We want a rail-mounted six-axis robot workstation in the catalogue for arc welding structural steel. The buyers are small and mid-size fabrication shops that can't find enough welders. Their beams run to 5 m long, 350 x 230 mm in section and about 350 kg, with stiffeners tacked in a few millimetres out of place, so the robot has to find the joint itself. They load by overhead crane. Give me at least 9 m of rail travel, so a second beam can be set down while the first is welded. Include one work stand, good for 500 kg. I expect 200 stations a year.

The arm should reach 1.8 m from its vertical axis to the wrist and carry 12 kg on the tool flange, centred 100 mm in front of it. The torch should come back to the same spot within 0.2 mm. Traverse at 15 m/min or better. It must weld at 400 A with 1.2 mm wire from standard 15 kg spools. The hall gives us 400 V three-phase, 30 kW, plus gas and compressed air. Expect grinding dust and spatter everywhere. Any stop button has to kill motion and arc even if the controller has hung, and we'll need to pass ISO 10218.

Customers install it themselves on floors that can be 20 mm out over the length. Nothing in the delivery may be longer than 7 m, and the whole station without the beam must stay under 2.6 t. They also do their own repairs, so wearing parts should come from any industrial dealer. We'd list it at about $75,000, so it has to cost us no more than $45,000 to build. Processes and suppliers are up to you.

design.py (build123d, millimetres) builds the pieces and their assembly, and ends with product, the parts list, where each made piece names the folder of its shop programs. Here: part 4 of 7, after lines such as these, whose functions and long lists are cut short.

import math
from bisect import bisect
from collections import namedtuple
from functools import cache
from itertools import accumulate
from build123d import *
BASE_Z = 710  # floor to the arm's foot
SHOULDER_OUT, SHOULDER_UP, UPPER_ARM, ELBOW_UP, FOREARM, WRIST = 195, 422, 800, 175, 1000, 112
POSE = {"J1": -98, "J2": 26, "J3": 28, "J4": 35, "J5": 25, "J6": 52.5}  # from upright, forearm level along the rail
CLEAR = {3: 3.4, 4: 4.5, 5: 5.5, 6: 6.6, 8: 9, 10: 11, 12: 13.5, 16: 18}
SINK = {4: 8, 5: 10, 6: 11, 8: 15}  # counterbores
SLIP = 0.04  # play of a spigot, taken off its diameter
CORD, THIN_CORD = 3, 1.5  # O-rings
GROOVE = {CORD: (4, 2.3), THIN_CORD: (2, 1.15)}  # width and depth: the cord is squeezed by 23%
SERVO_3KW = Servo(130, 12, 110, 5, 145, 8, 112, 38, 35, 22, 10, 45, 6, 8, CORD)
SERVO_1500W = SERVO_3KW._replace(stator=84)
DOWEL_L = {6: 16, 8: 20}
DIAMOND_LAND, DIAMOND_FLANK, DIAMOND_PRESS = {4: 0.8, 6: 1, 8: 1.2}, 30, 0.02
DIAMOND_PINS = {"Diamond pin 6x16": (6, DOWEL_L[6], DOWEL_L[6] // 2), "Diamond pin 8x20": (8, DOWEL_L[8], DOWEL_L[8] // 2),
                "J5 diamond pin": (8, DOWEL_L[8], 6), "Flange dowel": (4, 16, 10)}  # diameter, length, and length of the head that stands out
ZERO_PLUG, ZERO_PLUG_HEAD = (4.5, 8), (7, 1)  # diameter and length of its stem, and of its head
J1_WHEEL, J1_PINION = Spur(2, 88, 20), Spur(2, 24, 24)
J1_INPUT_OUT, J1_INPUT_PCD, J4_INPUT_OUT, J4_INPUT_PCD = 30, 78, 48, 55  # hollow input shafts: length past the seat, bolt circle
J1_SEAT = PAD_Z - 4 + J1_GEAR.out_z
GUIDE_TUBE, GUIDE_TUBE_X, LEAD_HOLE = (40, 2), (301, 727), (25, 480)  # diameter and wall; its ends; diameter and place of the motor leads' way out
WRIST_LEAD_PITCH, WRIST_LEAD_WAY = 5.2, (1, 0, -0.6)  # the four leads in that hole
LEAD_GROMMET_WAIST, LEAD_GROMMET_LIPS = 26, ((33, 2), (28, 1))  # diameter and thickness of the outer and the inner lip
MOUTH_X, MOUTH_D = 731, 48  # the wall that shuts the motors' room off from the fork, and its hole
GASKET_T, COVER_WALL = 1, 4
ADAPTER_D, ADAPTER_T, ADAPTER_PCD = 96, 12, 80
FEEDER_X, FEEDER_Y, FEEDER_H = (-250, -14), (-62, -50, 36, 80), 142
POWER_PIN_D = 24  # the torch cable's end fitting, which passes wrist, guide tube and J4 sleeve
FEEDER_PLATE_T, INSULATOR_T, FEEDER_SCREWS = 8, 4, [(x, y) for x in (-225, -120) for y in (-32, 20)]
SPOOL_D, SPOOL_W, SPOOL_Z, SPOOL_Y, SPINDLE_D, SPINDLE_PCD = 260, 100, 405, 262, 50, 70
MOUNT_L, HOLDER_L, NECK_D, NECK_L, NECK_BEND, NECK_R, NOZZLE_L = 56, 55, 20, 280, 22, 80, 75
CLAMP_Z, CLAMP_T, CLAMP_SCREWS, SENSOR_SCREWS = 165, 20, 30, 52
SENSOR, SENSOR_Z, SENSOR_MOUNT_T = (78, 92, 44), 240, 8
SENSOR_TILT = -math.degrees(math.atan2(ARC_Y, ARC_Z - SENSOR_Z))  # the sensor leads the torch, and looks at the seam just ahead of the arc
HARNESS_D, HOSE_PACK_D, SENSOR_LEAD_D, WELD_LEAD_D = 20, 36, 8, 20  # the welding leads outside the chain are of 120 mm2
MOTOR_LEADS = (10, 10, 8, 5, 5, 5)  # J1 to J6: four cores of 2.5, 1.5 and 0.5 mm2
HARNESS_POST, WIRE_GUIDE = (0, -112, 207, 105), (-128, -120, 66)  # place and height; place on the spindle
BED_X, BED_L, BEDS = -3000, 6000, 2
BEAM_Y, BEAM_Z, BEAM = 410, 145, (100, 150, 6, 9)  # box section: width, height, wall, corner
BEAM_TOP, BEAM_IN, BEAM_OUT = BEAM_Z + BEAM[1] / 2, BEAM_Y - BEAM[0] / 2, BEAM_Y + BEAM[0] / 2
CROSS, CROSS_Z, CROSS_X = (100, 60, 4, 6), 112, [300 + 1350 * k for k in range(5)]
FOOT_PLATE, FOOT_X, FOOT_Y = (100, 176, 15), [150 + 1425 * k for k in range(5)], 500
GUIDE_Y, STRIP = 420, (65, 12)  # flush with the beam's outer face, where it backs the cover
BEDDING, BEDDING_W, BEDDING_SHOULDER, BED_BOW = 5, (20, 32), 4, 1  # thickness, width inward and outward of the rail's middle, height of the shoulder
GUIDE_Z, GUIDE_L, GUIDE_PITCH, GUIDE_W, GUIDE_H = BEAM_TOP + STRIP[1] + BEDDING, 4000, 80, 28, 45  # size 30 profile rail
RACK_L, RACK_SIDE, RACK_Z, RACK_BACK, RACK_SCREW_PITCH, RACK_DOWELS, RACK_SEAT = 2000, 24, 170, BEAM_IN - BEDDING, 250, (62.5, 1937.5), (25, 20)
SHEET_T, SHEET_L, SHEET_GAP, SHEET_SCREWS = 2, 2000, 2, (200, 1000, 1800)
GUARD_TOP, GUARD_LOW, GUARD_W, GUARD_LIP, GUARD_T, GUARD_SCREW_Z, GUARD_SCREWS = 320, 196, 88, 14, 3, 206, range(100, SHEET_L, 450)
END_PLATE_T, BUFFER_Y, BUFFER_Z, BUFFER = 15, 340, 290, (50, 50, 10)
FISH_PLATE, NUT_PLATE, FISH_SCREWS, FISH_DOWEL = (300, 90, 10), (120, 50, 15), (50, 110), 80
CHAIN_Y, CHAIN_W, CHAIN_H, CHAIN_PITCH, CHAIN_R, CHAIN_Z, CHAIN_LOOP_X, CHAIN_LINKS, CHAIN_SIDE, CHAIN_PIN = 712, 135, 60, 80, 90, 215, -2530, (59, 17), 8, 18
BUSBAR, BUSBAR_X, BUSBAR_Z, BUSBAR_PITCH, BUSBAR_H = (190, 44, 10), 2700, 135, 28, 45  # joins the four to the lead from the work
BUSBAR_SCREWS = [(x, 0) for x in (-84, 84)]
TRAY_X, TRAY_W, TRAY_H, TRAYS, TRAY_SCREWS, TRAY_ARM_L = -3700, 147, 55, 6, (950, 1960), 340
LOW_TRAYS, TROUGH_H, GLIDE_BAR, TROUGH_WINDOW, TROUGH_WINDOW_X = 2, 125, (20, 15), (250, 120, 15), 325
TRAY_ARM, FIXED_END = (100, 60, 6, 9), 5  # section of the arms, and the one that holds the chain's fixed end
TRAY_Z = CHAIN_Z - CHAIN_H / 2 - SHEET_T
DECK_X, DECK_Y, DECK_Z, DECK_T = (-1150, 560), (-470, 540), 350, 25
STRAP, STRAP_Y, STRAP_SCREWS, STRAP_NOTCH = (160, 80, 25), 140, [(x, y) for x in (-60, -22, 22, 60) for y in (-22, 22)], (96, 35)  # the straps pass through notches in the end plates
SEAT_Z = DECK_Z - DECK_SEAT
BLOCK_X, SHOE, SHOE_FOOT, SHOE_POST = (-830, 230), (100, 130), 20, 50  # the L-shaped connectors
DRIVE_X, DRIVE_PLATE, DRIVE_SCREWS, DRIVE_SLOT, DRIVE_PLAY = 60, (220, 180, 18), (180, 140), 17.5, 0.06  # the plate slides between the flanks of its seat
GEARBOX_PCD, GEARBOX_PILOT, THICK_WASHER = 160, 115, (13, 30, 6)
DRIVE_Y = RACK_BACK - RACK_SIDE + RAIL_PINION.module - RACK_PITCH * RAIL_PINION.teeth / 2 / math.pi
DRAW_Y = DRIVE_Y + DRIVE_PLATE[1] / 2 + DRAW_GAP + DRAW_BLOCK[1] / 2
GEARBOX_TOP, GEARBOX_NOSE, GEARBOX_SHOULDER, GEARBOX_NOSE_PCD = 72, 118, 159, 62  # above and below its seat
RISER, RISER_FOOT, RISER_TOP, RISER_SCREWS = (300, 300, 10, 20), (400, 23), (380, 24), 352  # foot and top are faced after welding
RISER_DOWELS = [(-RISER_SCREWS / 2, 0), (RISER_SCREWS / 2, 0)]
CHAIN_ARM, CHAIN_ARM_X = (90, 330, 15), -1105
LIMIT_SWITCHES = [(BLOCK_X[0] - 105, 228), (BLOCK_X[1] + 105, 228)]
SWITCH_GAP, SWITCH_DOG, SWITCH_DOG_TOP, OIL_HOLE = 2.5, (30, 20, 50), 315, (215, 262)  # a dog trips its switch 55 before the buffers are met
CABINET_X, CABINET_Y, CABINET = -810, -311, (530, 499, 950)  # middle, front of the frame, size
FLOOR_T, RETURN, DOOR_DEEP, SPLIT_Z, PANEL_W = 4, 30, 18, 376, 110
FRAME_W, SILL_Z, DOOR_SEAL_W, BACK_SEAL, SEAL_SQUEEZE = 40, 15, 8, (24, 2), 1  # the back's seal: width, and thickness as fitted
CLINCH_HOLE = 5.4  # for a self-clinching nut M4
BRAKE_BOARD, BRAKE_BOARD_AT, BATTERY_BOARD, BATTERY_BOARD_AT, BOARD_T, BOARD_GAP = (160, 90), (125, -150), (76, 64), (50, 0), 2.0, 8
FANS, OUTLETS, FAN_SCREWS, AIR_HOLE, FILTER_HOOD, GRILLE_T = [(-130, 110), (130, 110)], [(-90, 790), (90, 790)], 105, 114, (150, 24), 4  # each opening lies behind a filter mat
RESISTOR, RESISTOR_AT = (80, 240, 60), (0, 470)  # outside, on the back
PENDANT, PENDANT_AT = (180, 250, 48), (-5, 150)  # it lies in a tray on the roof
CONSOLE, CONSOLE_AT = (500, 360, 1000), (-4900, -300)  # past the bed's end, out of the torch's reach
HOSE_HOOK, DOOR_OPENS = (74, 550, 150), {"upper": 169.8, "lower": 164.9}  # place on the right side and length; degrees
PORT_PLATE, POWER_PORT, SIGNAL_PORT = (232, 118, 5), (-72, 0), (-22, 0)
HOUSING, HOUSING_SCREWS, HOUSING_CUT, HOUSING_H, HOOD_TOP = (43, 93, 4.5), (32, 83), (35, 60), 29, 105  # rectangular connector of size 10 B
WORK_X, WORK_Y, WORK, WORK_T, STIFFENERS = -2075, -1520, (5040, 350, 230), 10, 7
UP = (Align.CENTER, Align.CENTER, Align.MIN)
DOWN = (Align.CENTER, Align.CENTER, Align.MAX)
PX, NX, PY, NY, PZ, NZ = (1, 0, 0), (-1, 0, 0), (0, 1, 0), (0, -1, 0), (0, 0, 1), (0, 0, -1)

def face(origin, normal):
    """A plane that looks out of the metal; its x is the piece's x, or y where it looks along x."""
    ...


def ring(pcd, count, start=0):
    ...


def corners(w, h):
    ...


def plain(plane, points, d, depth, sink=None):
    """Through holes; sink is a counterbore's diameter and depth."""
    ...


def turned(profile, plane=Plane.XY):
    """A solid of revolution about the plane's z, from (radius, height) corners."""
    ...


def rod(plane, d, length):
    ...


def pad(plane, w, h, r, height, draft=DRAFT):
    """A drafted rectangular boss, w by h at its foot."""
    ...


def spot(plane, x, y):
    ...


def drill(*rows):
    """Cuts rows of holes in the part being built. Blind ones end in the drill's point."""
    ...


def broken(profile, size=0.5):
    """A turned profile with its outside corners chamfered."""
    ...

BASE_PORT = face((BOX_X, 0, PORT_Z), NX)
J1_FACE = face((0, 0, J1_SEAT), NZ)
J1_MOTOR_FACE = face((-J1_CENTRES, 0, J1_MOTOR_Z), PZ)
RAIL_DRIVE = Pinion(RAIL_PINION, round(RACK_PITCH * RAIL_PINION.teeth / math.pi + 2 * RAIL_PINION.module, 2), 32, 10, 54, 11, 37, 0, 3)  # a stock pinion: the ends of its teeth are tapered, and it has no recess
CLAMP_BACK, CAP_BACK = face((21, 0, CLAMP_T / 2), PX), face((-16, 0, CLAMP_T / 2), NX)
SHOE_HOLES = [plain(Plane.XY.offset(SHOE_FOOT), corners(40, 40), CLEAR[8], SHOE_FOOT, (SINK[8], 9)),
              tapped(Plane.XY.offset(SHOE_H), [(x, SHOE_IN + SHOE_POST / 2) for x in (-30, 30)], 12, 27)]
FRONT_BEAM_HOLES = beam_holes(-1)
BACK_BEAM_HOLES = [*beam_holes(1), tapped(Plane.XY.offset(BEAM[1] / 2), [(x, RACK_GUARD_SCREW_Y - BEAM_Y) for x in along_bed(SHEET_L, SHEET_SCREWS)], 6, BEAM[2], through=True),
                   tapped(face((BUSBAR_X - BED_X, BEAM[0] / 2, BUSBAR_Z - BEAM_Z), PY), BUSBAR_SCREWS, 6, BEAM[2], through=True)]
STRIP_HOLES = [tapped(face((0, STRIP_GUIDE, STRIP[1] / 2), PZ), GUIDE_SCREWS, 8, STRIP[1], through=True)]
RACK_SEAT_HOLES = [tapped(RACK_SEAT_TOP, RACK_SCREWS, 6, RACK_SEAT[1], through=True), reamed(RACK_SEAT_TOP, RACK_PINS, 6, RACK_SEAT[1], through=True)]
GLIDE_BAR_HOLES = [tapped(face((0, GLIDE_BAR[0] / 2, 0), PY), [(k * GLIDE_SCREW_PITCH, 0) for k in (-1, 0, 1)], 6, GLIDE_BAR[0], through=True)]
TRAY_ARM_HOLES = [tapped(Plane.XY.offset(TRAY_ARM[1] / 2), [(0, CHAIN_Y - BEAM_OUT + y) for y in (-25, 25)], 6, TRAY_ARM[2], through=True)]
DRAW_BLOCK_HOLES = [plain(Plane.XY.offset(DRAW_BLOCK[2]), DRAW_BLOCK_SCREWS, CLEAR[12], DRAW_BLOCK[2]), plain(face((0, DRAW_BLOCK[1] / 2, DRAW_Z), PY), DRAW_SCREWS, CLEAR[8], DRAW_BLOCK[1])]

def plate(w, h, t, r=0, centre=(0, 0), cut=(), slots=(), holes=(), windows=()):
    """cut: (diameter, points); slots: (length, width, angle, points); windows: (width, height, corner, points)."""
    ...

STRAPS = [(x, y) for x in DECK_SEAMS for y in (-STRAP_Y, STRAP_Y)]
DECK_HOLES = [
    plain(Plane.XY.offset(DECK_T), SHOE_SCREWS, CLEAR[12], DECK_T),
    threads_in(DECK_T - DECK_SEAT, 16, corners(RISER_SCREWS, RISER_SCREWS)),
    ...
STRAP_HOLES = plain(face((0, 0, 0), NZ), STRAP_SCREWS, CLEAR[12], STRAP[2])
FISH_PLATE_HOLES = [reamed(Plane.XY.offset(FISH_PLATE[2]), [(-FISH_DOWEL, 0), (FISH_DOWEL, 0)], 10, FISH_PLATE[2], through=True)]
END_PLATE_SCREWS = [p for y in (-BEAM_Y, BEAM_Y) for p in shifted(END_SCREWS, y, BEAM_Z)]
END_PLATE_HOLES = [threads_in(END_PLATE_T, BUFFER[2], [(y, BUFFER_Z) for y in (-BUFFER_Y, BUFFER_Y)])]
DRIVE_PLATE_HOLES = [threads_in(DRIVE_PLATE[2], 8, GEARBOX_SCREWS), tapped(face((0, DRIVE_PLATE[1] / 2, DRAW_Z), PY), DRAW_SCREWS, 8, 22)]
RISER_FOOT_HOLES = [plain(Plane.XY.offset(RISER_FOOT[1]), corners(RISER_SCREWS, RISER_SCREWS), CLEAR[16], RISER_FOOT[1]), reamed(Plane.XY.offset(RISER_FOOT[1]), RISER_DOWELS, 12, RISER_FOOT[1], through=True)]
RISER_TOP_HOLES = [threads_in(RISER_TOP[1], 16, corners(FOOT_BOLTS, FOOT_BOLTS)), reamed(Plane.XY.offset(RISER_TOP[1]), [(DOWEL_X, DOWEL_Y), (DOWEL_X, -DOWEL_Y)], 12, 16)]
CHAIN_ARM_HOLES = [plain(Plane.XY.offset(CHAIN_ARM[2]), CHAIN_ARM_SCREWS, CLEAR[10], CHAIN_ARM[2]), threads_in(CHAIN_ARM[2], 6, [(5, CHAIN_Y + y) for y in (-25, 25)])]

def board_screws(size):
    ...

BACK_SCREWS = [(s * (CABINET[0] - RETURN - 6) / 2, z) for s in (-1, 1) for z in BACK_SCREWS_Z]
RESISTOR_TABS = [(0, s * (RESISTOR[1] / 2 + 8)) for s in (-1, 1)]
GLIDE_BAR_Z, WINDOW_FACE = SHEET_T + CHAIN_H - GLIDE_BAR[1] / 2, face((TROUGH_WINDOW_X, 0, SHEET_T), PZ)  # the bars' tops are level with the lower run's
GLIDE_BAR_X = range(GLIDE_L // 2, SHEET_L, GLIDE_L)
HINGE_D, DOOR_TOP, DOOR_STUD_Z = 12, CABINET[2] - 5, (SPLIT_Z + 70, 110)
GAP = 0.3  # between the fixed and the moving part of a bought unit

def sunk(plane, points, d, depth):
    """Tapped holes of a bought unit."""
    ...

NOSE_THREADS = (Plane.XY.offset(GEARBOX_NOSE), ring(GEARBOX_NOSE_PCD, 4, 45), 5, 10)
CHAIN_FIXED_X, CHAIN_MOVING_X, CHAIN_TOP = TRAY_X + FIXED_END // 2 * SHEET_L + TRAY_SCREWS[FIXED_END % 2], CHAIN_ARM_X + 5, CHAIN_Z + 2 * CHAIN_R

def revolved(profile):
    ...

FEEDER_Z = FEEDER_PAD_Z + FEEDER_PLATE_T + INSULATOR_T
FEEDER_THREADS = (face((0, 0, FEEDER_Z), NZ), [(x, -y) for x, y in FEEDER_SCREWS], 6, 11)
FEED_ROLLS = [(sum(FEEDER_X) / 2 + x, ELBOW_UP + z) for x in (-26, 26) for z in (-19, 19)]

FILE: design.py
def feeder_layer(y0, y1, r, inset=0):
    with BuildPart(mode=Mode.PRIVATE) as layer:
        with BuildSketch(face((sum(FEEDER_X) / 2, y1, FEEDER_Z + FEEDER_H / 2), NY)):
            RectangleRounded(FEEDER_X[1] - FEEDER_X[0] - 2 * inset, FEEDER_H - 2 * inset, r)
        extrude(amount=y1 - y0)
    return layer.part


def make_feeder_frame():
    with BuildPart() as frame:
        add(feeder_layer(*FEEDER_Y[1:3], 8))
        add(feeder_layer(FEEDER_Y[1], 8, 4, 12), mode=Mode.SUBTRACT)
        add([rod(face((FEEDER_X[1], 0, ELBOW_UP), PX), 40, 22), rod(face((FEEDER_X[0], 0, ELBOW_UP), NX), 22, 18)])
        add(rod(face((FEEDER_X[1], 0, ELBOW_UP), PX), POWER_PIN_D, 22), mode=Mode.SUBTRACT)
        add(turned([(0, 0), (3, 0), (3, 24), (8, 26), (8, 32), (6, 34), (0, 34)], face((FEEDER_X[0] - 10, 0, ELBOW_UP), PZ)))  # the thumb screw that holds the wire's conduit
        sunk(*FEEDER_THREADS)
    return frame.part


def make_feeder_hood():
    with BuildPart() as hood:
        add(feeder_layer(*FEEDER_Y[2:4], 20))
        fillet(hood.faces().sort_by(Axis.Y)[-1].edges(), 14)
    return hood.part


def make_feeder_window():
    with BuildPart() as window:
        add(feeder_layer(*FEEDER_Y[0:2], 8, 3))
        chamfer(window.faces().sort_by(Axis.Y)[0].edges(), 4)
        add(feeder_layer(FEEDER_Y[0] + 3, FEEDER_Y[1], 4, 12), mode=Mode.SUBTRACT)
        add([rod(face((sum(FEEDER_X) / 2 + x - 15, FEEDER_Y[1] - 4.5, FEEDER_Z + FEEDER_H - 3), PX), 8, 30) for x in (-60, 60)])  # hinges
        add(pad(face((sum(FEEDER_X) / 2, FEEDER_Y[0], FEEDER_Z + 14), NY), 44, 8, 3, 4))  # the latch's grip
    return window.part


def make_feed_rolls():
    """Four grooved rolls on their drive plate."""
    with BuildPart() as drive:
        add(feeder_layer(0, 8, 4, 16))
        add([turned([(0, 0), (18.5, 0), (18.5, 7), (17.9, 8), (18.5, 9), (18.5, 16), (8, 16), (8, 22), (0, 22)], face((x, 0, z), NY)) for x, z in FEED_ROLLS])
    return drive.part


SPINDLE_T, SPINDLE_END = 16, 16.5 + SPOOL_W


def make_spool_spindle():
    with BuildPart() as spindle:
        add(turned([(0, 0), (45, 0), (45, SPINDLE_T), (SPINDLE_D / 2, SPINDLE_T), (SPINDLE_D / 2, SPINDLE_END), (20, SPINDLE_END), (20, SPINDLE_END + 16), (0, SPINDLE_END + 16)]))
        x, y, z = WIRE_GUIDE  # an arm with an eye holds the end of the wire's conduit
        with BuildSketch():
            with Locations((x / 2, y / 2)):
                SlotCenterToCenter(math.hypot(x, y), 30, rotation=math.degrees(math.atan2(y, x)))
        extrude(amount=12)
        add([rod(Plane.XY.shift_origin((x, y, 0)), 22, z + 12)])
        add(rod(face((x, y - 15, z), PY), 8.4, 30), mode=Mode.SUBTRACT)
        drill(plain(Plane.XY.offset(SPINDLE_T), ring(SPINDLE_PCD, 3, 30), CLEAR[6], SPINDLE_T, (SINK[6], 7)))
    return spindle.part


def make_spool():
    r, hub = SPOOL_D / 2, SPINDLE_D / 2 + 0.1
    with BuildPart() as spool:
        add(turned([(hub, 0), (r, 0), (r, 4), (60, 4), (60, SPOOL_W - 4), (r, SPOOL_W - 4), (r, SPOOL_W), (hub, SPOOL_W)]))
        with PolarLocations(92, 8):
            Cylinder(28, SPOOL_W, align=UP, mode=Mode.SUBTRACT)
    return spool.part


def make_spool_wire():
    return revolved([(60, 4), (SPOOL_D / 2 - 6, 4), (SPOOL_D / 2 - 6, SPOOL_W - 4), (60, SPOOL_W - 4)])


def make_torch_mount():
    """Collision mount; z = 0 on the adapter."""
    with BuildPart() as mount:
        add(turned([(14, 0), (47, 0), (47, MOUNT_L - 16), (40, MOUNT_L), (14, MOUNT_L)]))
        drill(plain(Plane.XY.offset(MOUNT_L), ring(ADAPTER_PCD, 4, 45), CLEAR[5], MOUNT_L, (SINK[5], MOUNT_L - 20)))
    return mount.part


def make_torch_holder():
    z = MOUNT_L + HOLDER_L
    return revolved([(0, MOUNT_L), (29, MOUNT_L), (29, z - 22), (25, z - 18), (23, z), (0, z)])


def neck_end():
    a = math.radians(NECK_BEND)
    return Plane((0, NECK_R * (1 - math.cos(a)), NECK_L + NECK_R * math.sin(a)), x_dir=PX, z_dir=(0, math.sin(a), math.cos(a)))


def make_torch_neck():
    with BuildPart() as neck:
        with BuildSketch(Plane.XY.offset(NECK_L)) as section:
            Circle(NECK_D / 2)
        revolve(axis=Axis((0, NECK_R, NECK_L), NX), revolution_arc=NECK_BEND)
        add(rod(Plane.XY.offset(MOUNT_L + HOLDER_L), NECK_D, NECK_L - MOUNT_L - HOLDER_L))
    return neck.part


def make_gas_nozzle():
    """The nozzle, with the contact tip in it."""
    with BuildPart() as nozzle:
        add(turned([(0, 0), (12.5, 0), (12.5, NOZZLE_L - 22), (9.5, NOZZLE_L), (8, NOZZLE_L), (10.5, NOZZLE_L - 22), (10.5, 25), (4, 25), (4, NOZZLE_L - 4), (2, NOZZLE_L + 1), (0, NOZZLE_L + 1)], neck_end()))
    return nozzle.part


SENSOR_X = CLAMP_BACK.origin.X
SENSOR_MOUNT_FACE = face((SENSOR_X, 0, SENSOR_Z), PX)
SENSOR_FACE = SENSOR_MOUNT_FACE.offset(SENSOR_MOUNT_T).rotated((SENSOR_TILT, 0, 0))
SENSOR_THREADS = (Plane(SENSOR_FACE.origin, x_dir=SENSOR_FACE.x_dir, z_dir=NX), ring(SENSOR_SCREWS, 2), 5, 10)


def make_laser_sensor():
    w, h, d = SENSOR
    with BuildPart() as sensor:
        with BuildSketch(SENSOR_FACE):
            RectangleRounded(w, h, 6)
        extrude(amount=d)
        chamfer(sensor.faces().sort_by(Axis.X)[-1].edges(), 3)
        with Locations(SENSOR_FACE):
            with Locations((0, h / 2, d / 2 - 9), (0, h / 2, d / 2 + 9)):
                Box(48, 6, 14, mode=Mode.SUBTRACT)  # windows of the laser and the camera; the line lies across the seam
        sunk(*SENSOR_THREADS)
    return sensor.part


# ================================================================ Bought: cabinet gear and fittings
@cache
def module(w, h, d):
    """A drive, supply or relay on its two tabs, with its terminals in front."""
    with BuildPart() as case:
        Box(w, h, d - 12, align=UP)
        Box(min(w, 40), h + 32, 2, align=UP)
        with Locations((0, h / 2 - 16, 0), (0, 16 - h / 2, 0)):
            Box(w - 12, 20, d, align=UP)
        drill(plain(Plane.XY.offset(2), [(0, h / 2 + 8), (0, -h / 2 - 8)], CLEAR[4], 2))
    return case.part


def panel_part(front, d=22, back=34, hole=0):
    """Goes through a panel from the front, and takes a nut; front gives its head's corners."""
    return revolved([(hole / 2, -back), (d / 2, -back), (d / 2, 0), *front, (hole / 2, front[-1][1])])


def make_stop_button():
    return panel_part([(30, 0), (30, 2), (14, 2), (14, 16), (20, 18), (20, 26), (14, 31)], back=50)


def make_lamp():
    return panel_part([(15, 0), (15, 5), (12, 6), (11, 12), (6, 15)])


def make_cable_gland():
    return panel_part([(16, 0), (16, 6), (14, 6), (14, 22), (11, 28)], 25, 10, 19)


def make_mains_gland():
    return panel_part([(25, 0), (25, 8), (23, 8), (23, 30), (18, 38)], 40, 10, 30)


def make_main_switch():
    with BuildPart() as switch:
        add(panel_part([(24, 0), (24, 14), (20, 17)], back=60))
        Box(62, 62, 5, align=UP)
        Box(12, 52, 34, align=UP)
    return switch.part


LOCK_BACK, LOCK_SQUARE, TONGUE_RAMP = -DOOR_DEEP - 1 - SHEET_T, 9, (5, 2)  # the tongue bears behind the frame


def make_door_lock():
    with BuildPart() as lock:
        add(panel_part([(12, 0), (12, 5)], back=-LOCK_BACK - GAP))
        with BuildSketch():
            RectangleRounded(26, 96, 8)
        extrude(amount=5)
        Cylinder(7.1, 60, mode=Mode.SUBTRACT)
    return lock.part


def make_lock_handle():
    with BuildPart() as handle:
        add(rod(Plane.XY.offset(LOCK_BACK), 14, 8 - LOCK_BACK))
        with Locations((0, -18, 5 + GAP)):
            Box(16, 56, 7, align=UP)
        with Locations((0, 0, LOCK_BACK)):
            Box(LOCK_SQUARE, LOCK_SQUARE, 2.8, align=DOWN)
        sunk(face((0, 0, LOCK_BACK - 2.8), NZ), [(0, 0)], 6, 12)
    return handle.part


def make_lock_tongue():
    """The ramp round its bearing face draws the door onto the seal."""
    with BuildPart() as tongue:
        add(plate(66, 20, 3, 8, (-22, 0)))
        bearing = tongue.faces().sort_by(Axis.Z)[0]
        chamfer(bearing.edges(), *TONGUE_RAMP, reference=bearing)
        Box(LOCK_SQUARE + 0.1, LOCK_SQUARE + 0.1, 10, mode=Mode.SUBTRACT)
    return tongue.part


def hinge_half(upper):
    """A weld-on hinge along z: one half lies on the frame at +y, the other on the door's edge at -x."""
    r = HINGE_D / 2
    with BuildPart() as half:
        Cylinder(r - 0.5, 30, align=UP if upper else DOWN)
        with Locations((-r / 2, 0, 0) if upper else (0, r / 2 + 1, 0)):
            Box(*((r, 5) if upper else (5, r + 2)), 30, align=UP if upper else DOWN)
        Cylinder(3.1 if upper else 3, 21 if upper else 20, align=UP, mode=Mode.SUBTRACT if upper else Mode.ADD)
    return half.part


def make_earth_stud():
    with BuildPart() as stud:
        add(turned([(0, 0), (7, 0), (7, 3), (3, 3), (3, 20), (0, 20)]))
        with BuildSketch(Plane.XY.offset(3)):
            RegularPolygon(5, 6, major_radius=False)
        extrude(amount=10)
    return stud.part


def make_tube_plug():
    w, h, t, r = TRAY_ARM
    with BuildPart() as plug:
        with BuildSketch():
            RectangleRounded(w, h, r)
        extrude(amount=4)
        with BuildSketch():
            RectangleRounded(w - 2 * t + SLIP, h - 2 * t + SLIP, r - t + 0.5)
            RectangleRounded(w - 2 * t - 5, h - 2 * t - 5, r - t, mode=Mode.SUBTRACT)
        extrude(amount=-15)
    return plug.part


def make_fan():
    with BuildPart() as fan:
        with BuildSketch():
            RectangleRounded(120, 120, 6)
            Circle(57, mode=Mode.SUBTRACT)
            Circle(22)
            with PolarLocations(38, 7):
                Rectangle(42, 12, rotation=15)
        extrude(amount=25)
        sunk(face((0, 0, 0), NZ), corners(FAN_SCREWS, FAN_SCREWS), 4, 12)
    return fan.part


def grille_catches(play=0):
    """Two tongues, each with a barb that slopes both ways, so that a hand pulls the grille off."""
    x, top = FILTER_HOOD[0] / 2, FILTER_HOOD[1] - GRILLE_T
    with BuildPart(mode=Mode.PRIVATE) as catches:
        with BuildSketch(Plane.XZ):
            Polygon((x, top), (x - 1.5, top), (x - 1.5, 6), (x - 2.1, 5.4), (x - 1.5, 3 - play), (x, 3 - play), align=None)
            mirror(about=Plane.YZ)
        extrude(amount=10 + play, both=True)
    return catches.part


def make_filter_hood():
    """The frame that holds the mat; z = 0 on the sheet."""
    side, h = FILTER_HOOD[0], FILTER_HOOD[1] - GRILLE_T
    with BuildPart() as hood:
        add(plate(side, side, h, 8, cut=[(AIR_HOLE + 6, [(0, 0)])]))
        add(grille_catches(0.5), mode=Mode.SUBTRACT)
        drill(plain(Plane.XY.offset(h), corners(FAN_SCREWS, FAN_SCREWS), CLEAR[4], h, (SINK[4], h - 4)))
    return hood.part


def make_filter_grille():
    """It snaps on the hood: the mat is changed from outside, without a tool."""
    side, h = FILTER_HOOD
    with BuildPart() as grille:
        with BuildSketch(Plane.XY.offset(h - GRILLE_T)):
            RectangleRounded(side, side, 8)
        extrude(amount=GRILLE_T)
        chamfer(grille.faces().sort_by(Axis.Z)[-1].edges(), 3)
        with BuildSketch():
            for y in range(-48, 49, 12):
                with Locations((0, y)):
                    SlotOverall(2 * math.sqrt((AIR_HOLE / 2) ** 2 - y ** 2), 8)
            with Locations(*corners(FAN_SCREWS, FAN_SCREWS)):
                Circle(SINK[4] / 2)
        extrude(amount=h, mode=Mode.SUBTRACT)
        add(grille_catches())
    return grille.part


def make_filter_mat():
    return revolved([(0, 0), (AIR_HOLE / 2 + 3, 0), (AIR_HOLE / 2 + 3, FILTER_HOOD[1] - GRILLE_T), (0, FILTER_HOOD[1] - GRILLE_T)])


def door_seal(x0, x1, z0, z1):
    """A hollow profile, stuck inside a door; it presses on the frame."""
    w, h = x1 - x0 - 4 * SHEET_T, z1 - z0 - 4 * SHEET_T
    with BuildPart() as seal:
        with BuildSketch(face(((x0 + x1) / 2, (z0 + z1) / 2, -SHEET_T), NZ)):
            RectangleRounded(w, h, DOOR_SEAL_W + 2)
            RectangleRounded(w - 2 * DOOR_SEAL_W, h - 2 * DOOR_SEAL_W, 2, mode=Mode.SUBTRACT)
        extrude(amount=DOOR_DEEP + 1 - SHEET_T + SEAL_SQUEEZE)
    return seal.part


def make_back_seal():
    w, h, (band, t) = CABINET[0] - 10, CABINET[2] - 10, BACK_SEAL
    middle = (0, CABINET[2] / 2)
    return plate(w, h, t + SEAL_SQUEEZE, 3, middle, [(CLEAR[5], BACK_SCREWS)], windows=[(w - 2 * band, h - 2 * band, 3, [middle])])


def make_braking_resistor():
    """In its slotted cage, on two tabs."""
    w, h, d = RESISTOR
    with BuildPart() as cage:
        Box(w, h, d, align=UP)
        Box(40, h + 32, 2, align=UP)
        with BuildSketch(Plane.XY.offset(d)):
            with GridLocations(1, 14, 1, 15):
                SlotOverall(w - 20, 6)
        extrude(amount=-3, mode=Mode.SUBTRACT)
        drill(plain(Plane.XY.offset(2), RESISTOR_TABS, CLEAR[4], 2))
    return cage.part


def make_pendant():
    """A screen and keys; the lead leaves at +y."""
    w, h, t = PENDANT
    with BuildPart() as pendant:
        with BuildSketch():
            RectangleRounded(w, h, 20)
        extrude(amount=t)
        fillet(pendant.faces().sort_by(Axis.Z)[-1].edges(), 8)
        with BuildSketch(Plane.XY.offset(t)):
            with Locations((-12, 20)):
                Rectangle(120, 160)
            with Locations((w / 2 - 26, 20)):
                with GridLocations(1, 22, 1, 7):
                    RectangleRounded(18, 14, 3)
        extrude(amount=-1.5, mode=Mode.SUBTRACT)
        add(rod(face((0, h / 2 - 5, t - 16), PY), 18, 35))
    return pendant.part


def make_stop_mushroom():
    return revolved([(0, 0), (12, 0), (12, 10), (20, 12), (20, 20), (14, 25), (0, 25)])


CONSOLE_DESK = face((0, 0, CONSOLE[2]), PZ).rotated((0, -20, 0))


def make_console():
    """A desk on its column and anchored foot; it slopes toward the operator, who looks along the rail."""
    w, d, h = CONSOLE
    with BuildPart() as console:
        with BuildSketch():
            RectangleRounded(d, d, 20)
        extrude(amount=10)
        Box(120, 120, h - 100, align=UP)
        with BuildSketch(CONSOLE_DESK):
            RectangleRounded(d, w, 15)
        extrude(amount=-130)
        with BuildSketch(CONSOLE_DESK):
            with Locations((40, 0)):
                Rectangle(220, 340)
        extrude(amount=-3, mode=Mode.SUBTRACT)
        add([rod(spot(CONSOLE_DESK, -125, y), 28, 12) for y in (-50, 10, 70)])  # start, reset and mode key
        drill(plain(Plane.XY.offset(10), corners(d - 60, d - 60), CLEAR[12], 10))
    return console.part


HOOD_SCREWS = [(0, s * HOUSING_SCREWS[1] / 2) for s in (-1, 1)]
HOOD_THREADS = (Plane.XY.offset(HOUSING_H), HOOD_SCREWS, 5, 12)


def connector_shell(z, h, lugs):
    """Adds a length of the rectangular connector's shell, and its two lugs."""
    add([pad(Plane.XY.offset(z), HOUSING[0], HOUSING[1] - 20, 4, h, 0), pad(Plane.XY.offset(z), 10, HOUSING[1], 4, lugs, 0)])


def make_power_socket():
    w, h, t = HOUSING
    with BuildPart() as socket:
        add(plate(w, h, t, 4, cut=[(CLEAR[4], corners(*HOUSING_SCREWS))]))
        connector_shell(t, HOUSING_H - t, HOUSING_H - t)
        Box(HOUSING_CUT[0] - 2, HOUSING_CUT[1] - 3, 22, align=DOWN)
        sunk(*HOOD_THREADS)
    return socket.part


def make_power_plug():
    with BuildPart() as hood:
        connector_shell(HOUSING_H, 52, 8)
        chamfer(hood.faces().sort_by(Axis.Z)[-1].edges(), 2)
        add(rod(Plane.XY.offset(HOUSING_H), 38, HOOD_TOP - HOUSING_H))
        drill(plain(Plane.XY.offset(HOUSING_H + 8), HOOD_SCREWS, CLEAR[5], 8))
    return hood.part


def make_socket():
    with BuildPart() as socket:
        with BuildSketch():
            RectangleRounded(44, 44, 4)
        extrude(amount=3)
        add(turned([(0, -16), (16, -16), (16, 18), (0, 18)]))
        drill(plain(Plane.XY.offset(3), corners(34, 34), CLEAR[4], 3))
    return socket.part


def make_plug():
    return revolved([(0, 18), (16, 18), (16, 6), (19, 6), (19, 26), (17, 28), (17, 50), (12, 62), (0, 62)])


def clip_eyes(*bundles):
    """The middles of a clip's eyes, from the screw outward."""
    starts = accumulate((d + 4 for d in bundles), initial=12)
    return [(-start - d / 2 - 1, d / 2 + 3) for start, d in zip(starts, bundles)]

def p_clip(*bundles):
    """Its tab lies on z = 0 with the screw at the origin; the bundles run along y, on -x."""
    eyes = clip_eyes(*bundles)
    with BuildPart() as clip:
        with BuildSketch(Plane.XZ):
            with Locations((9, 0)):
                Rectangle(9 - eyes[-1][0], 2, align=(Align.MAX, Align.MIN))
            for mode, more in ((Mode.ADD, 3), (Mode.SUBTRACT, 1)):
                for eye, d in zip(eyes, bundles):
                    with Locations(eye):
                        Circle(d / 2 + more, mode=mode)
        extrude(amount=8, both=True)
        drill(plain(Plane.XY.offset(2), [(0, 0)], CLEAR[6], 2))
    return clip.part


def make_harness_post():
    h, r = HARNESS_POST[3], HARNESS_D / 2 + 1
    with BuildPart() as post:
        add(turned([(0, -12), (4, -12), (4, 0), (8, 0), (8, h - r - 1), (0, h - r - 1)]))
        with BuildSketch(Plane.XZ):
            with Locations((0, h)):
                Circle(r + 5)
                Circle(r, mode=Mode.SUBTRACT)
        extrude(amount=8, both=True)
    return post.part


def make_hose_hook():
    """Its plate lies on z = 0; y is up."""
    length = HOSE_HOOK[2]
    with BuildPart() as hook:
        Box(80, 80, 4, align=UP)
        Cylinder(8, length, align=UP)
        add(rod(face((0, 0, length - 9), PY), 14, 45))
    return hook.part


def grommet(hole, clear, deep):
    """A rubber liner that is pushed into a hole as far as its collar."""
    return revolved([(clear / 2, -deep), (hole / 2 + 0.15, -deep), (hole / 2 + 0.15, 0), (hole / 2 + 4, 0), (hole / 2 + 4, 3), (clear / 2 + 2, 3), (clear / 2, 1)])


def make_mouth_bush():
    """It grips the guide tube's end, seals the cored hole and gives the torch cable a bell mouth; z = 0 on the wall."""
    grip, hole, outside, inside, end = 0.5, MOUTH_D / 2, GUIDE_TUBE[0] / 2, GUIDE_TUBE[0] / 2 - GUIDE_TUBE[1], GUIDE_TUBE_X[1] - MOUTH_X
    return revolved([(outside + 1, -16), (hole - 1, -16), (hole + grip, -14), (hole + grip, 0), (hole + 4, 0), (hole + 4, 4), (hole, 4), (inside + 2, 1), (inside, end), (outside - grip, end), (outside - grip, -14)])


def wrist_lead(k):
    """Where a wrist motor's lead leaves the guide tube's bore."""
    return LEAD_HOLE[1], WRIST_LEAD_PITCH * (k - 1.5), GUIDE_TUBE[1] - GUIDE_TUBE[0] / 2


def make_lead_grommet():
    """Shuts the guide tube's hole round the four leads. It is drawn as fitted, bent to the tube and with its slit closed."""
    (d, wall), x, ((lip, lip_t), (barb, barb_t)) = GUIDE_TUBE, LEAD_HOLE[1], LEAD_GROMMET_LIPS
    with BuildPart() as grommet:
        for across, inner, thick in ((lip, d / 2, lip_t), (LEAD_GROMMET_WAIST, d / 2 - wall, wall), (barb, d / 2 - wall - barb_t, barb_t)):
            with BuildPart():
                with BuildSketch(Plane.YZ.offset(x)):
                    Circle(inner + thick)
                    Circle(inner, mode=Mode.SUBTRACT)
                extrude(amount=lip, both=True)
                with BuildSketch(face((x, 0, 0), NZ)):
                    Circle(across / 2)
                extrude(amount=d, mode=Mode.INTERSECT)
        for k in range(4):
            with BuildSketch(Plane(wrist_lead(k), z_dir=WRIST_LEAD_WAY)):
                Circle(MOTOR_LEADS[-1] / 2)
            extrude(amount=lip, both=True, mode=Mode.SUBTRACT)
    return grommet.part


def make_zero_plug():
    """Shuts J5's zero hole, which leads from the fork into the belt's room. It is pulled with the wrist swung aside; z = 0 under its head."""
    (d, long), (head, head_t) = ZERO_PLUG, ZERO_PLUG_HEAD
    return revolved([(0, -long), (d / 2 - 0.5, -long), (d / 2, 1.5 - long), (d / 2, 0), (head / 2, 0), (head / 2, head_t), (0, head_t)])


def make_insulating_bush():
    r = CLEAR[8] / 2 - 0.1
    return revolved([(3.1, 0.2 - FEEDER_PLATE_T), (r, 0.2 - FEEDER_PLATE_T), (r, 0), (8, 0), (8, 3), (3.1, 3)])


STIFFENER_PITCH = WORK[0] / (STIFFENERS + 1)


def make_work_beam():
    """The work: an H-beam on its side, with end plates and stiffeners tacked in."""
    length, w, h = WORK
    with BuildPart() as beam:
        Box(*WORK, align=(Align.MIN, Align.MIN, Align.MIN))
        with Locations((length / 2, w / 2, 0), (length / 2, w / 2, (h + WORK_T) / 2)):
            Box(length - 2 * WORK_T, w - 2 * WORK_T, (h - WORK_T) / 2, align=UP, mode=Mode.SUBTRACT)
        with Locations((length / 2, w / 2, h / 2)):
            with GridLocations(STIFFENER_PITCH, 1, STIFFENERS, 1):
                Box(WORK_T, w, h / 2, align=UP)
    return beam.part


def make_earth_clamp():
    """A magnetic work clamp."""
    with BuildPart() as clamp:
        Cylinder(45, 22, align=UP)
        with Locations((0, 0, 22)):
            Box(150, 26, 12, align=UP)
    return clamp.part


# ================================================================ Bought: fasteners
CAP_HEADS = {3: (5.5, 2.5), 4: (7, 3), 5: (8.5, 4), 6: (10, 5), 8: (13, 6), 10: (16, 8), 12: (18, 10), 16: (24, 14)}
BUTTON_HEADS = {3: (5.7, 2), 4: (7.6, 2.5), 5: (9.5, 3), 6: (10.5, 4), 8: (14, 5)}


@cache
def screw(standard, d, length):
    big, key = (BUTTON_HEADS if standard == "ISO7380" else CAP_HEADS)[d]
    h = 0.55 * d if standard == "ISO7380" else d
    head = [(big / 2, 0.15 * h), (0.45 * big, 0.4 * h), (0.62 * key, h)] if standard == "ISO7380" else [(big / 2, 0.9 * h), (0.45 * big, h)]
    with BuildPart() as part:
        add(turned([(0, -length), (0.4 * d, -length), (d / 2, 0.1 * d - length), (d / 2, 0), (big / 2, 0), *head, (0, h)]))
        with BuildSketch(Plane.XY.offset(h)):
            RegularPolygon(key / 2, 6, major_radius=False)
        extrude(amount=-0.55 * h, mode=Mode.SUBTRACT)
    return part.part


@cache
def nut(d, across, h):
    with BuildPart() as part:
        with BuildSketch():
            RegularPolygon(across / 2, 6, major_radius=False)
            Circle(d / 2, mode=Mode.SUBTRACT)
        extrude(amount=h)
    return part.part


@cache
def washer(d, big, t):
    return revolved([(d / 2, 0), (big / 2, 0), (big / 2, t), (d / 2, t)])


@cache
def pin(d, length):
    return revolved(broken([(0, 0), (d / 2, 0), (d / 2, length), (0, length)], 0.1 * d))


@cache
def diamond_pin(d, length, head):
    """Its round shank is pressed in. Its head bears by two lands, at +y and -y, and is relieved along x."""
    shank, r, lead, half, slope = (d + DIAMOND_PRESS) / 2, (d - SLIP) / 2, 0.1 * d, DIAMOND_LAND[d] / 2, math.tan(math.radians(DIAMOND_FLANK))
    tip = math.sqrt(r * r - half * half) + half / slope
    with BuildPart() as part:
        add(turned([(0, 0), (shank - lead, 0), (shank, lead), (shank, length - head), (r, length - head), (r, length - lead), (r - lead, length), (0, length)]))
        with BuildSketch(Plane.XY.offset(length - head)):
            Circle(d)
            Polygon((0, tip), (-tip * slope, 0), (0, -tip), (tip * slope, 0), align=None, mode=Mode.SUBTRACT)
        extrude(amount=head, mode=Mode.SUBTRACT)
    return part.part


@cache
def standoff(d, across, length, stud):
    with BuildPart() as post:
        with BuildSketch():
            RegularPolygon(across / 2, 6, major_radius=False)
        extrude(amount=length)
        if stud:
            Cylinder(d / 2, stud, align=DOWN)
        sunk(Plane.XY.offset(length), [(0, 0)], d, length - 1 if stud else length)
    return post.part


def make_clinch_nut():
    return revolved([(2, -0.9), (CLINCH_HOLE / 2, -0.9), (CLINCH_HOLE / 2, 0), (3.95, 0), (3.95, 2), (2, 2)])


def make_grease_plug():
    with BuildPart() as plug:
        add(turned([(0, -8), (5, -8), (5, 0), (7, 0), (7, 3), (0, 3)]))
        with BuildSketch(Plane.XY.offset(3)):
            RegularPolygon(2.5, 6, major_radius=False)
        extrude(amount=-5, mode=Mode.SUBTRACT)
    return plug.part


# ================================================================ Where each copy lies, in the order of assembly
ON_FLOOR, FLIP = Pos(0, 0, 0), Rot(180, 0, 0)
ON_BASE = Pos(0, 0, BASE_Z)
ON_TURRET = ON_BASE * Rot(0, 0, POSE["J1"])
ON_ARM = ON_TURRET * Pos(SHOULDER_OUT, 0, SHOULDER_UP) * Rot(0, POSE["J2"], 0)
ON_ELBOW = ON_ARM * Pos(0, 0, UPPER_ARM) * Rot(0, POSE["J3"], 0)
ON_FOREARM = ON_ELBOW * Pos(0, 0, ELBOW_UP) * Rot(POSE["J4"], 0, 0)
ON_WRIST = ON_FOREARM * Pos(FOREARM, 0, 0) * Rot(0, POSE["J5"], 0)
ON_FLANGE = ON_WRIST * Rot(POSE["J6"], 0, 0) * face((0, 0, 0), PX).location
ON_ADAPTER = ON_FLANGE * Pos(0, 0, WRIST)
ON_TORCH = ON_ADAPTER * Pos(0, 0, ADAPTER_T)
COPIES = {}  # piece: [(body, place), ...]


def point(place, *at):
    return [round(c, 4) + 0.0 for c in (place * Pos(*at)).position]


def heading(place, way):
    return [round(c, 6) + 0.0 for c in (place * Pos(way)).position - place.position]


def put(body, piece, *places, way=PZ, travel=120, apart=False, path=None, **more):
    """Gives a body copies of a piece, and returns their steps. way and path lead out, in the piece's own axes; apart: one by one."""
    steps = {}
    for k, place in enumerate(places):
        COPIES.setdefault(piece, []).append((body, place))
        route = {"path": [heading(place, move) for move in path]} if path else {"from": heading(place, way), "travel": travel}
        steps.setdefault((k * apart, str(route)), {"put": [], **route, **more})["put"].append(f"{piece}-{len(COPIES[piece])}")
    return list(steps.values())


def unit(*parts):
    """The parts of one bought unit go in together, the way that the first does."""
    return [{**parts[0][0], "put": [name for steps in parts for step in steps for name in step["put"]]}]


def aside(title, place, way, travel, *steps, first=None):
    """A group that is built on the bench; first is a small move that frees it before it leaves along way."""
    route = {"path": [heading(place, first), heading(place, Vector(way) * travel)]} if first else {"from": heading(place, way), "travel": travel}
    return [{"group": title, "steps": list(steps)}, {"put": [f"@{title}"], **route}]


def over(frame, row, grip=0):
    """The places of the screws' heads over a row of holes."""
    return [frame * row.plane.location * Pos(x, y, grip - (row.sink[1] if row.sink else 0)) for x, y in row.points]


def spread(frame, points, z=0):
    return [frame * Pos(x, y, z) for x, y in points]


def caps(body, d, length, places, sideways=False):
    """Screws go in with thread-locking compound. sideways: they are brought in along their x, under something that stands over them."""
    return put(body, f"Cap screw M{d}x{length}", *places, travel=length + 2, path=[(0, 0, length + 2), (80, 0, 0)] if sideways else None)


def buttons(body, d, length, places):
    return put(body, f"Button screw M{d}x{length}", *places, travel=length + 2)


DOWEL_JOINS = []


def dowels(body, d, length, into, places):
    """Dowels that are pressed into one copy."""
    steps = put(body, f"Dowel {d}x{length}", *places, travel=length + 2)
    DOWEL_JOINS.extend([name, into, "press"] for step in steps for name in step["put"])
    return steps


def diamond(body, piece, into, place, at, way=PZ):
    """A diamond pin whose head stands on the place's z = 0, at a point off the pilot's axis. A setting sleeve holds its lands square to the radius while it is pressed in."""
    d, length, head = DIAMOND_PINS[piece]
    steps = put(body, piece, place * Pos(*at, head - length) * Rot(0, 0, math.degrees(math.atan2(at[1], at[0]))), way=way, travel=length + 2)
    DOWEL_JOINS.extend([name, into, "press"] for step in steps for name in step["put"])
    return steps


def clocking(body, into, frame, row):
    """The diamond pin of a row's first hole; half of it stands out."""
    return diamond(body, f"Diamond pin {row.d}x{DOWEL_L[row.d]}", into, frame * row.plane.location, row.points[0])


END_WASHERS = {5: (5.3, 20, 3), 8: (8.4, 30, 4), 12: (13, 42, 5)}


def end_screw(body, d, length, place, head=caps):
    """Washer and screw that hold a hub on a shaft's end."""
    return [*put(body, f"End washer M{d}", place, travel=20), *head(body, d, length, [place * Pos(0, 0, END_WASHERS[d][2])])]


def motor(size, body, rotor_body, place, turn=0):
    return unit(put(body, f"Stator {size}", place, way=NZ, travel=70), put(rotor_body, f"Rotor {size}", place * Rot(0, 0, turn)),
                put(body, f"Brake {size}", place), put(body, f"Encoder {size}", place))


def motor_screws(body, m, length, place):
    return caps(body, m.screw, length, spread(place * FLIP, ring(m.pcd, 4, 45), m.plate))


def ring_under(body, pilot, place, cord=CORD):
    """The O-ring in the groove of a flange whose face is the place's z = 0, and which lies on its +z side."""
    return put(body, f"O-ring {pilot + 2}x{cord}", place * Pos(0, 0, GROOVE[cord][1] - cord / 2), way=NZ, travel=70)


def sleeve(title, body, place, rim, rim_t, cord, way, travel):
    """A cable sleeve, with the O-ring on the step of its rim."""
    w, deep = GROOVE[cord]
    return aside(f"{title} with its ring", place, way, travel, *put(body, title, place), *put(body, f"O-ring {rim - 2 * w}x{cord}", place * Pos(0, 0, rim_t - deep + cord / 2), travel=170))


# ---------------------------------------------------------------- Bed
BED_STARTS, SIDES = [BED_X + BED_L * k for k in range(BEDS)], (-1, 1)
BED_END = BED_X + BEDS * BED_L
BEAM_AT = {side: [Pos(x, side * BEAM_Y, BEAM_Z) for x in BED_STARTS] for side in SIDES}
FOOT_AT = [Pos(x + u, 0, BEAM_Z - BEAM[1] / 2 - FOOT_PLATE[2]) * Rot(0, 0, a) for x in BED_STARTS for u in FOOT_X for a in (180, 0)]
STRIP_AT = [Pos(x + BED_L * (side < 0), side * (BEAM_OUT - STRIP[0] / 2), BEAM_TOP + STRIP[1] / 2) * Rot(0, 0, 90 - 90 * side) for x in BED_STARTS for side in SIDES]
RACK_SEAT_AT = [Pos(x, BEAM_IN - RACK_SEAT[0] / 2, RACK_Z - BEDDING - RACK_SEAT[1] / 2) for x in BED_STARTS]
TRAY_STARTS = [TRAY_X + SHEET_L * k for k in range(TRAYS)]
TRAY_AT = [Pos(x, CHAIN_Y, TRAY_Z) for x in TRAY_STARTS]
LEDGED = FIXED_END // 2 + 1  # the first length of trough past the fixed end
GLIDE_BAR_AT = [place * Pos(x, side * (TRAY_W / 2 - SHEET_T - GLIDE_BAR[0] / 2), GLIDE_BAR_Z) * Rot(0, 0, 90 - 90 * side) for place in TRAY_AT[LEDGED:] for x in GLIDE_BAR_X for side in SIDES]
LEDGE_AT = [Pos(SHEET_L * (side < 0), side * (TRAY_W / 2 - SHEET_T), GLIDE_BAR_Z - GLIDE_BAR[1] / 2) * Rot(0, 0, 90 - 90 * side) * FLIP for side in SIDES]
BUSBAR_AT = face((BUSBAR_X, BEAM_OUT, BUSBAR_Z), PY).location
ON_WINDOW = TRAY_AT[LEDGED] * WINDOW_FACE.location
TRAY_ARM_AT = [Pos(x + u, BEAM_OUT, TRAY_Z - TRAY_ARM[1] / 2) for x in TRAY_STARTS for u in TRAY_SCREWS]
END_PLATE_AT = [face((BED_X, 0, 0), PX).offset(-END_PLATE_T).location, (face((BED_END, 0, 0), PX).offset(END_PLATE_T).location * Rot(0, 180, 0))]
SHEET_STARTS = range(BED_X, BED_END, SHEET_L)
GUIDE_COVER_AT = [Pos(x, BEAM_OUT, 0) for x in SHEET_STARTS] + [Pos(x + SHEET_L, -BEAM_OUT, 0) * Rot(0, 0, 180) for x in SHEET_STARTS]
FISH_PLATE_AT = [face((x, side * BEAM_OUT, BEAM_Z), (0, side, 0)).location for x in BED_STARTS[1:] for side in SIDES]
BED_STUD_AT = face((CHAIN_FIXED_X + 240, BEAM_OUT, BEAM_Z), PY).location


def beam_with_nuts(piece, side, k):
    """The nut plate for the fish plate's screws is welded into the beam's end before the beds are set end to end."""
    toward = 1 - 2 * k
    inside = face((BED_STARTS[1] - toward * FISH_DOWEL, side * (BEAM_OUT - BEAM[2]), BEAM_Z), (0, -side, 0)).location
    return aside(f"{piece.lower()} {k + 1}", ON_FLOOR, PZ, 200, *put("ground", piece, BEAM_AT[side][k]), *put("ground", "Nut plate", inside, way=(toward, 0, 0), travel=160))


BED = [
    *[step for side, piece in ((-1, "Front beam"), (1, "Back beam")) for k in range(BEDS) for step in beam_with_nuts(piece, side, k)],
    *put("ground", "Earth stud", BED_STUD_AT, travel=20),
    *put("ground", "Cross member", *[Pos(x + u, -BEAM_IN, CROSS_Z) for x in BED_STARTS for u in CROSS_X], travel=200),
    *put("ground", "Foot plate", *FOOT_AT, way=PY, travel=200),
    *put("ground", "Beam end", *[place * Pos(side * BEAM_Y, BEAM_Z, END_PLATE_T) for place, way in zip(END_PLATE_AT, (1, -1)) for side in SIDES[::way]], way=NZ, travel=30),
    *put("ground", "Guide strip", *STRIP_AT, apart=True),
    *put("ground", "Rack seat", *RACK_SEAT_AT, apart=True),
    *put("ground", "Tray arm", *TRAY_ARM_AT, way=PY),
    # The welded beds are stress-relieved, straightened, drilled and blasted, and are levelled and joined unpainted.
    *put("ground", "Levelling foot", *[place * Pos(0, FOOT_Y, -place.position.Z) for place in FOOT_AT], way=NZ, travel=50),
    *put("ground", "Lock nut M20", *[place * Pos(0, FOOT_Y, FOOT_PLATE[2]) for place in FOOT_AT], travel=40),
    *put("ground", "Fish plate", *FISH_PLATE_AT),
    *caps("ground", 12, 30, [place * Pos(s * x, 0, FISH_PLATE[2]) for place in FISH_PLATE_AT for x in FISH_SCREWS for s in SIDES]),
    *[step for k, place in enumerate(FISH_PLATE_AT, 1) for step in dowels("ground", 10, 30, f"Fish plate-{k}", over(place, FISH_PLATE_HOLES[0], -30))],
    *put("ground", "Guide bedding", *[place * STRIP_HOLES[0].plane.offset(BEDDING).location for place in STRIP_AT], apart=True, in_place="poured"),
    *put("ground", "Rack bedding", *[Pos(x, RACK_BACK, RACK_Z) for x in BED_STARTS], apart=True, in_place="poured"),
    # The beds are painted once the resin has cured, with its seats masked.
    *put("ground", "Tube plug", *[place * face((0, TRAY_ARM_L, 0), PY).location for place in TRAY_ARM_AT], travel=30),
    *put("ground", "Return busbar", BUSBAR_AT, travel=60),
    *buttons("ground", 6, 16, spread(BUSBAR_AT, BUSBAR_SCREWS, BUSBAR[2])),
    *put("ground", "Guide rail", *[Pos(x, side * GUIDE_Y, GUIDE_Z) for side in SIDES for x in range(BED_X, BED_END, GUIDE_L)], apart=True),
    *caps("ground", 8, 30, [head for place in STRIP_AT for head in over(place, STRIP_HOLES[0], BEDDING + 14)]),
    *put("ground", "Rack", *[Pos(x, RACK_BACK, RACK_Z) for x in range(BED_X, BED_END, RACK_L)], way=NY, apart=True),
    *caps("ground", 6, 35, [head for place in RACK_SEAT_AT for head in over(place, RACK_SEAT_HOLES[0], BEDDING + RACK_SIDE - 7)]),
    *[step for k, place in enumerate(RACK_SEAT_AT, 1) for step in dowels("ground", 6, 40, f"Rack seat-{k}", over(place, RACK_SEAT_HOLES[1], BEDDING + RACK_SIDE - 40))],
    *put("ground", "Rack guard", *[Pos(x, 0, BEAM_TOP) for x in SHEET_STARTS]),
    *buttons("ground", 6, 10, [head for place in BEAM_AT[1] for head in over(place, BACK_BEAM_HOLES[3], SHEET_T)]),
    *put("ground", "Chain tray", *TRAY_AT[:LOW_TRAYS]),
    *put("ground", "Chain trough", *TRAY_AT[LOW_TRAYS:LEDGED], travel=150),
    # The ledges are spot-welded in before the trough is coated.
    *[step for k, place in enumerate(TRAY_AT[LEDGED:], 1) for step in aside(
        f"trough {k} with its ledges", place, PZ, 150, *put("ground", "Chain trough", place), *put("ground", "Glide ledge", *[place * ledge for ledge in LEDGE_AT], way=NZ))],
    *put("ground", "Edge guard", ON_WINDOW, travel=30),
    *put("ground", "Glide bar", *GLIDE_BAR_AT),
    *buttons("ground", 6, 16, [head for place in GLIDE_BAR_AT for head in over(place, GLIDE_BAR_HOLES[0], SHEET_T)]),
    *buttons("ground", 6, 10, [head for place in TRAY_ARM_AT[:FIXED_END] + TRAY_ARM_AT[FIXED_END + 1:] for head in over(place, TRAY_ARM_HOLES[0], SHEET_T)]),
]

# ---------------------------------------------------------------- Carriage and rail drive
ON_DECK, ON_SEATS, UNDER_DECK = Pos(0, 0, DECK_Z), Pos(0, 0, SEAT_Z), Pos(0, 0, DECK_Z - DECK_T)
BLOCK_AT = [Pos(x, side * GUIDE_Y, GUIDE_Z) * Rot(0, 0, 90 - 90 * side) for x in BLOCK_X for side in SIDES]
SHOE_AT = [place * Pos(0, 0, GUIDE_H) for place in BLOCK_AT]
STRAP_AT = spread(UNDER_DECK, STRAPS, -STRAP[2])
ON_DRIVE_PLATE, ON_DRAW_BLOCK = ON_SEATS * Pos(DRIVE_X, DRIVE_Y, 0), ON_SEATS * Pos(DRIVE_X, DRAW_Y, 0)
ON_GEARBOX = ON_DRIVE_PLATE * Pos(0, 0, DRIVE_PLATE[2]) * FLIP
RAIL_PINION_AT, RAIL_MOTOR = ON_GEARBOX * Rot(0, 0, -90), ON_GEARBOX * Pos(0, 0, -GEARBOX_TOP)
CHAIN_ARM_AT, PINION_GUARD_AT = ON_DECK * Pos(CHAIN_ARM_X, 0, 0), ON_GEARBOX * Pos(0, 0, GEARBOX_NOSE)

CARRIAGE = [
    *put("carriage", "Guide block", *BLOCK_AT[0::2], way=PX, travel=BLOCK_X[1] - BED_X + 100),
    *put("carriage", "Guide block", *BLOCK_AT[1::2], way=NX, travel=BLOCK_X[1] - BED_X + 100),
    *put("carriage", "Connector", *SHOE_AT),
    *caps("carriage", 8, 20, [head for place in SHOE_AT for head in over(place, SHOE_HOLES[0])]),
    *put("ground", "Guide cover", *GUIDE_COVER_AT, way=PY),
    *buttons("ground", 6, 10, [head for side, rows in ((-1, FRONT_BEAM_HOLES), (1, BACK_BEAM_HOLES)) for place in BEAM_AT[side] for head in over(place, rows[0], GUARD_T)]),
    # The end plates are bolted on, so that the blocks can be slid off again.
    *[step for k, (place, x) in enumerate(zip(END_PLATE_AT, (BED_X, BED_END - SWITCH_DOG[2])), 1) for step in aside(
        f"end plate {k}", place, NZ, 120, *put("ground", "End plate", place), *put("ground", "Switch dog", Pos(x, LIMIT_SWITCHES[0][1], SWITCH_DOG_TOP - SWITCH_DOG[1] / 2), travel=40))],
    *caps("ground", 12, 30, [head * FLIP for place in END_PLATE_AT for head in spread(place, END_PLATE_SCREWS)]),
    *put("ground", "Rail buffer", *[head for place in END_PLATE_AT for head in over(place, END_PLATE_HOLES[0])], travel=30),
    *aside("deck with its wings", UNDER_DECK, PZ, 120,
           *put("carriage", "Deck", UNDER_DECK),
           *put("carriage", "Rear wing", UNDER_DECK, way=NX),
           *put("carriage", "Front wing", UNDER_DECK, way=PX),
           *put("carriage", "Deck strap", *STRAP_AT, way=NZ),
           *caps("carriage", 12, 45, [head for place in STRAP_AT for head in over(place, STRAP_HOLES)])),
    *caps("carriage", 12, 45, over(UNDER_DECK, DECK_HOLES[0])),
    *aside("rail drive", ON_DECK, PZ, 200,
           *unit(put("carriage", "Rail gearbox", ON_GEARBOX), put("rail pinion", "Gearbox output", RAIL_PINION_AT), put("rail rotor", "Gearbox input", ON_GEARBOX)),
           *put("carriage", "Drive plate", ON_DRIVE_PLATE, way=NZ, travel=200),
           *caps("carriage", 8, 30, over(ON_DRIVE_PLATE, DRIVE_PLATE_HOLES[0], 14)),
           *put("carriage", "Pinion guard", PINION_GUARD_AT, travel=90),
           *buttons("carriage", 5, 12, spread(PINION_GUARD_AT, NOSE_THREADS[1], 4)),
           *put("rail pinion", "Rail pinion", RAIL_PINION_AT * Pos(0, 0, GEARBOX_SHOULDER), travel=70),
           *end_screw("rail pinion", 12, 30, RAIL_PINION_AT * Pos(0, 0, GEARBOX_SHOULDER + RAIL_DRIVE.seat)), first=(0, -10, 0)),
    *put("carriage", "Draw block", ON_DRAW_BLOCK),
    *caps("carriage", 12, 45, over(ON_DRAW_BLOCK, DRAW_BLOCK_HOLES[0])),
    *caps("carriage", 8, 50, over(ON_DRAW_BLOCK, DRAW_BLOCK_HOLES[1])),
    *put("carriage", "Thick washer", *spread(ON_DRIVE_PLATE, corners(*DRIVE_SCREWS), DRIVE_PLATE[2])),
    *caps("carriage", 12, 45, spread(ON_DRIVE_PLATE, corners(*DRIVE_SCREWS), DRIVE_PLATE[2] + THICK_WASHER[2])),
    *motor("1500 W", "carriage", "rail rotor", RAIL_MOTOR),
    *motor_screws("carriage", SERVO_1500W, 25, RAIL_MOTOR),
    *unit(put("ground", "Chain fixed run", Pos(0, CHAIN_Y, 0), travel=300), put("carriage", "Chain moving run", Pos(0, CHAIN_Y, 0))),  # one chain, whose loop rolls at half the carriage's speed
    *put("carriage", "Chain arm", CHAIN_ARM_AT, path=[(120, 0, 0), (0, 0, 120)]),
    *caps("carriage", 10, 35, over(CHAIN_ARM_AT, CHAIN_ARM_HOLES[0])),
    *buttons("ground", 6, 12, over(TRAY_ARM_AT[FIXED_END], TRAY_ARM_HOLES[0], SHEET_T + 4)),
    *buttons("carriage", 6, 16, over(CHAIN_ARM_AT, CHAIN_ARM_HOLES[1], 4)),
    *put("carriage", "Base dowel", *spread(ON_SEATS, RISER_DOWELS, -12), travel=30),
    *aside("riser", ON_DECK, PZ, 120,
           *put("carriage", "Riser foot", ON_SEATS),
           *put("carriage", "Riser tube", ON_SEATS * Pos(0, 0, RISER_FOOT[1])),
           *put("carriage", "Riser top", ON_BASE * Pos(0, 0, -RISER_TOP[1]))),
    *caps("carriage", 16, 45, over(ON_SEATS, RISER_FOOT_HOLES[0])),
    *put("carriage", "Base dowel", *spread(ON_BASE, RISER_TOP_HOLES[1].points, -12), travel=30),
]

# ---------------------------------------------------------------- Base and J1
J1_CASE, J1_OUTPUT = ON_TURRET * J1_FACE.location, ON_BASE * J1_FACE.location
J1_WHEEL_AT = ON_TURRET * Pos(0, 0, J1_SEAT + J1_INPUT_OUT)
J1_MOTOR, J1_TURN = ON_TURRET * J1_MOTOR_FACE.location * FLIP * Rot(0, 0, 90), 180 / J1_PINION.teeth
J1_PINION_AT = J1_MOTOR * Rot(0, 0, J1_TURN) * Pos(0, 0, SERVO_3KW.collar)
ON_PORT = ON_BASE * BASE_PORT.location
SOCKET_AT = spread(ON_PORT, (POWER_PORT, SIGNAL_PORT), PORT_PLATE[2])
ON_BATTERY_COVER = ON_PORT * Pos(*BATTERY_BOARD_AT, PORT_PLATE[2] + GASKET_T)
BEHIND_BOARD = ON_BATTERY_COVER * FLIP


def board_on_posts(piece, size, place):
    return [*put("carriage", "Board post", *spread(place, board_screws(size)), travel=20),
            *put("carriage", piece, place * Pos(0, 0, BOARD_GAP), travel=20),
            *buttons("carriage", 3, 6, spread(place, board_screws(size), BOARD_GAP + BOARD_T))]
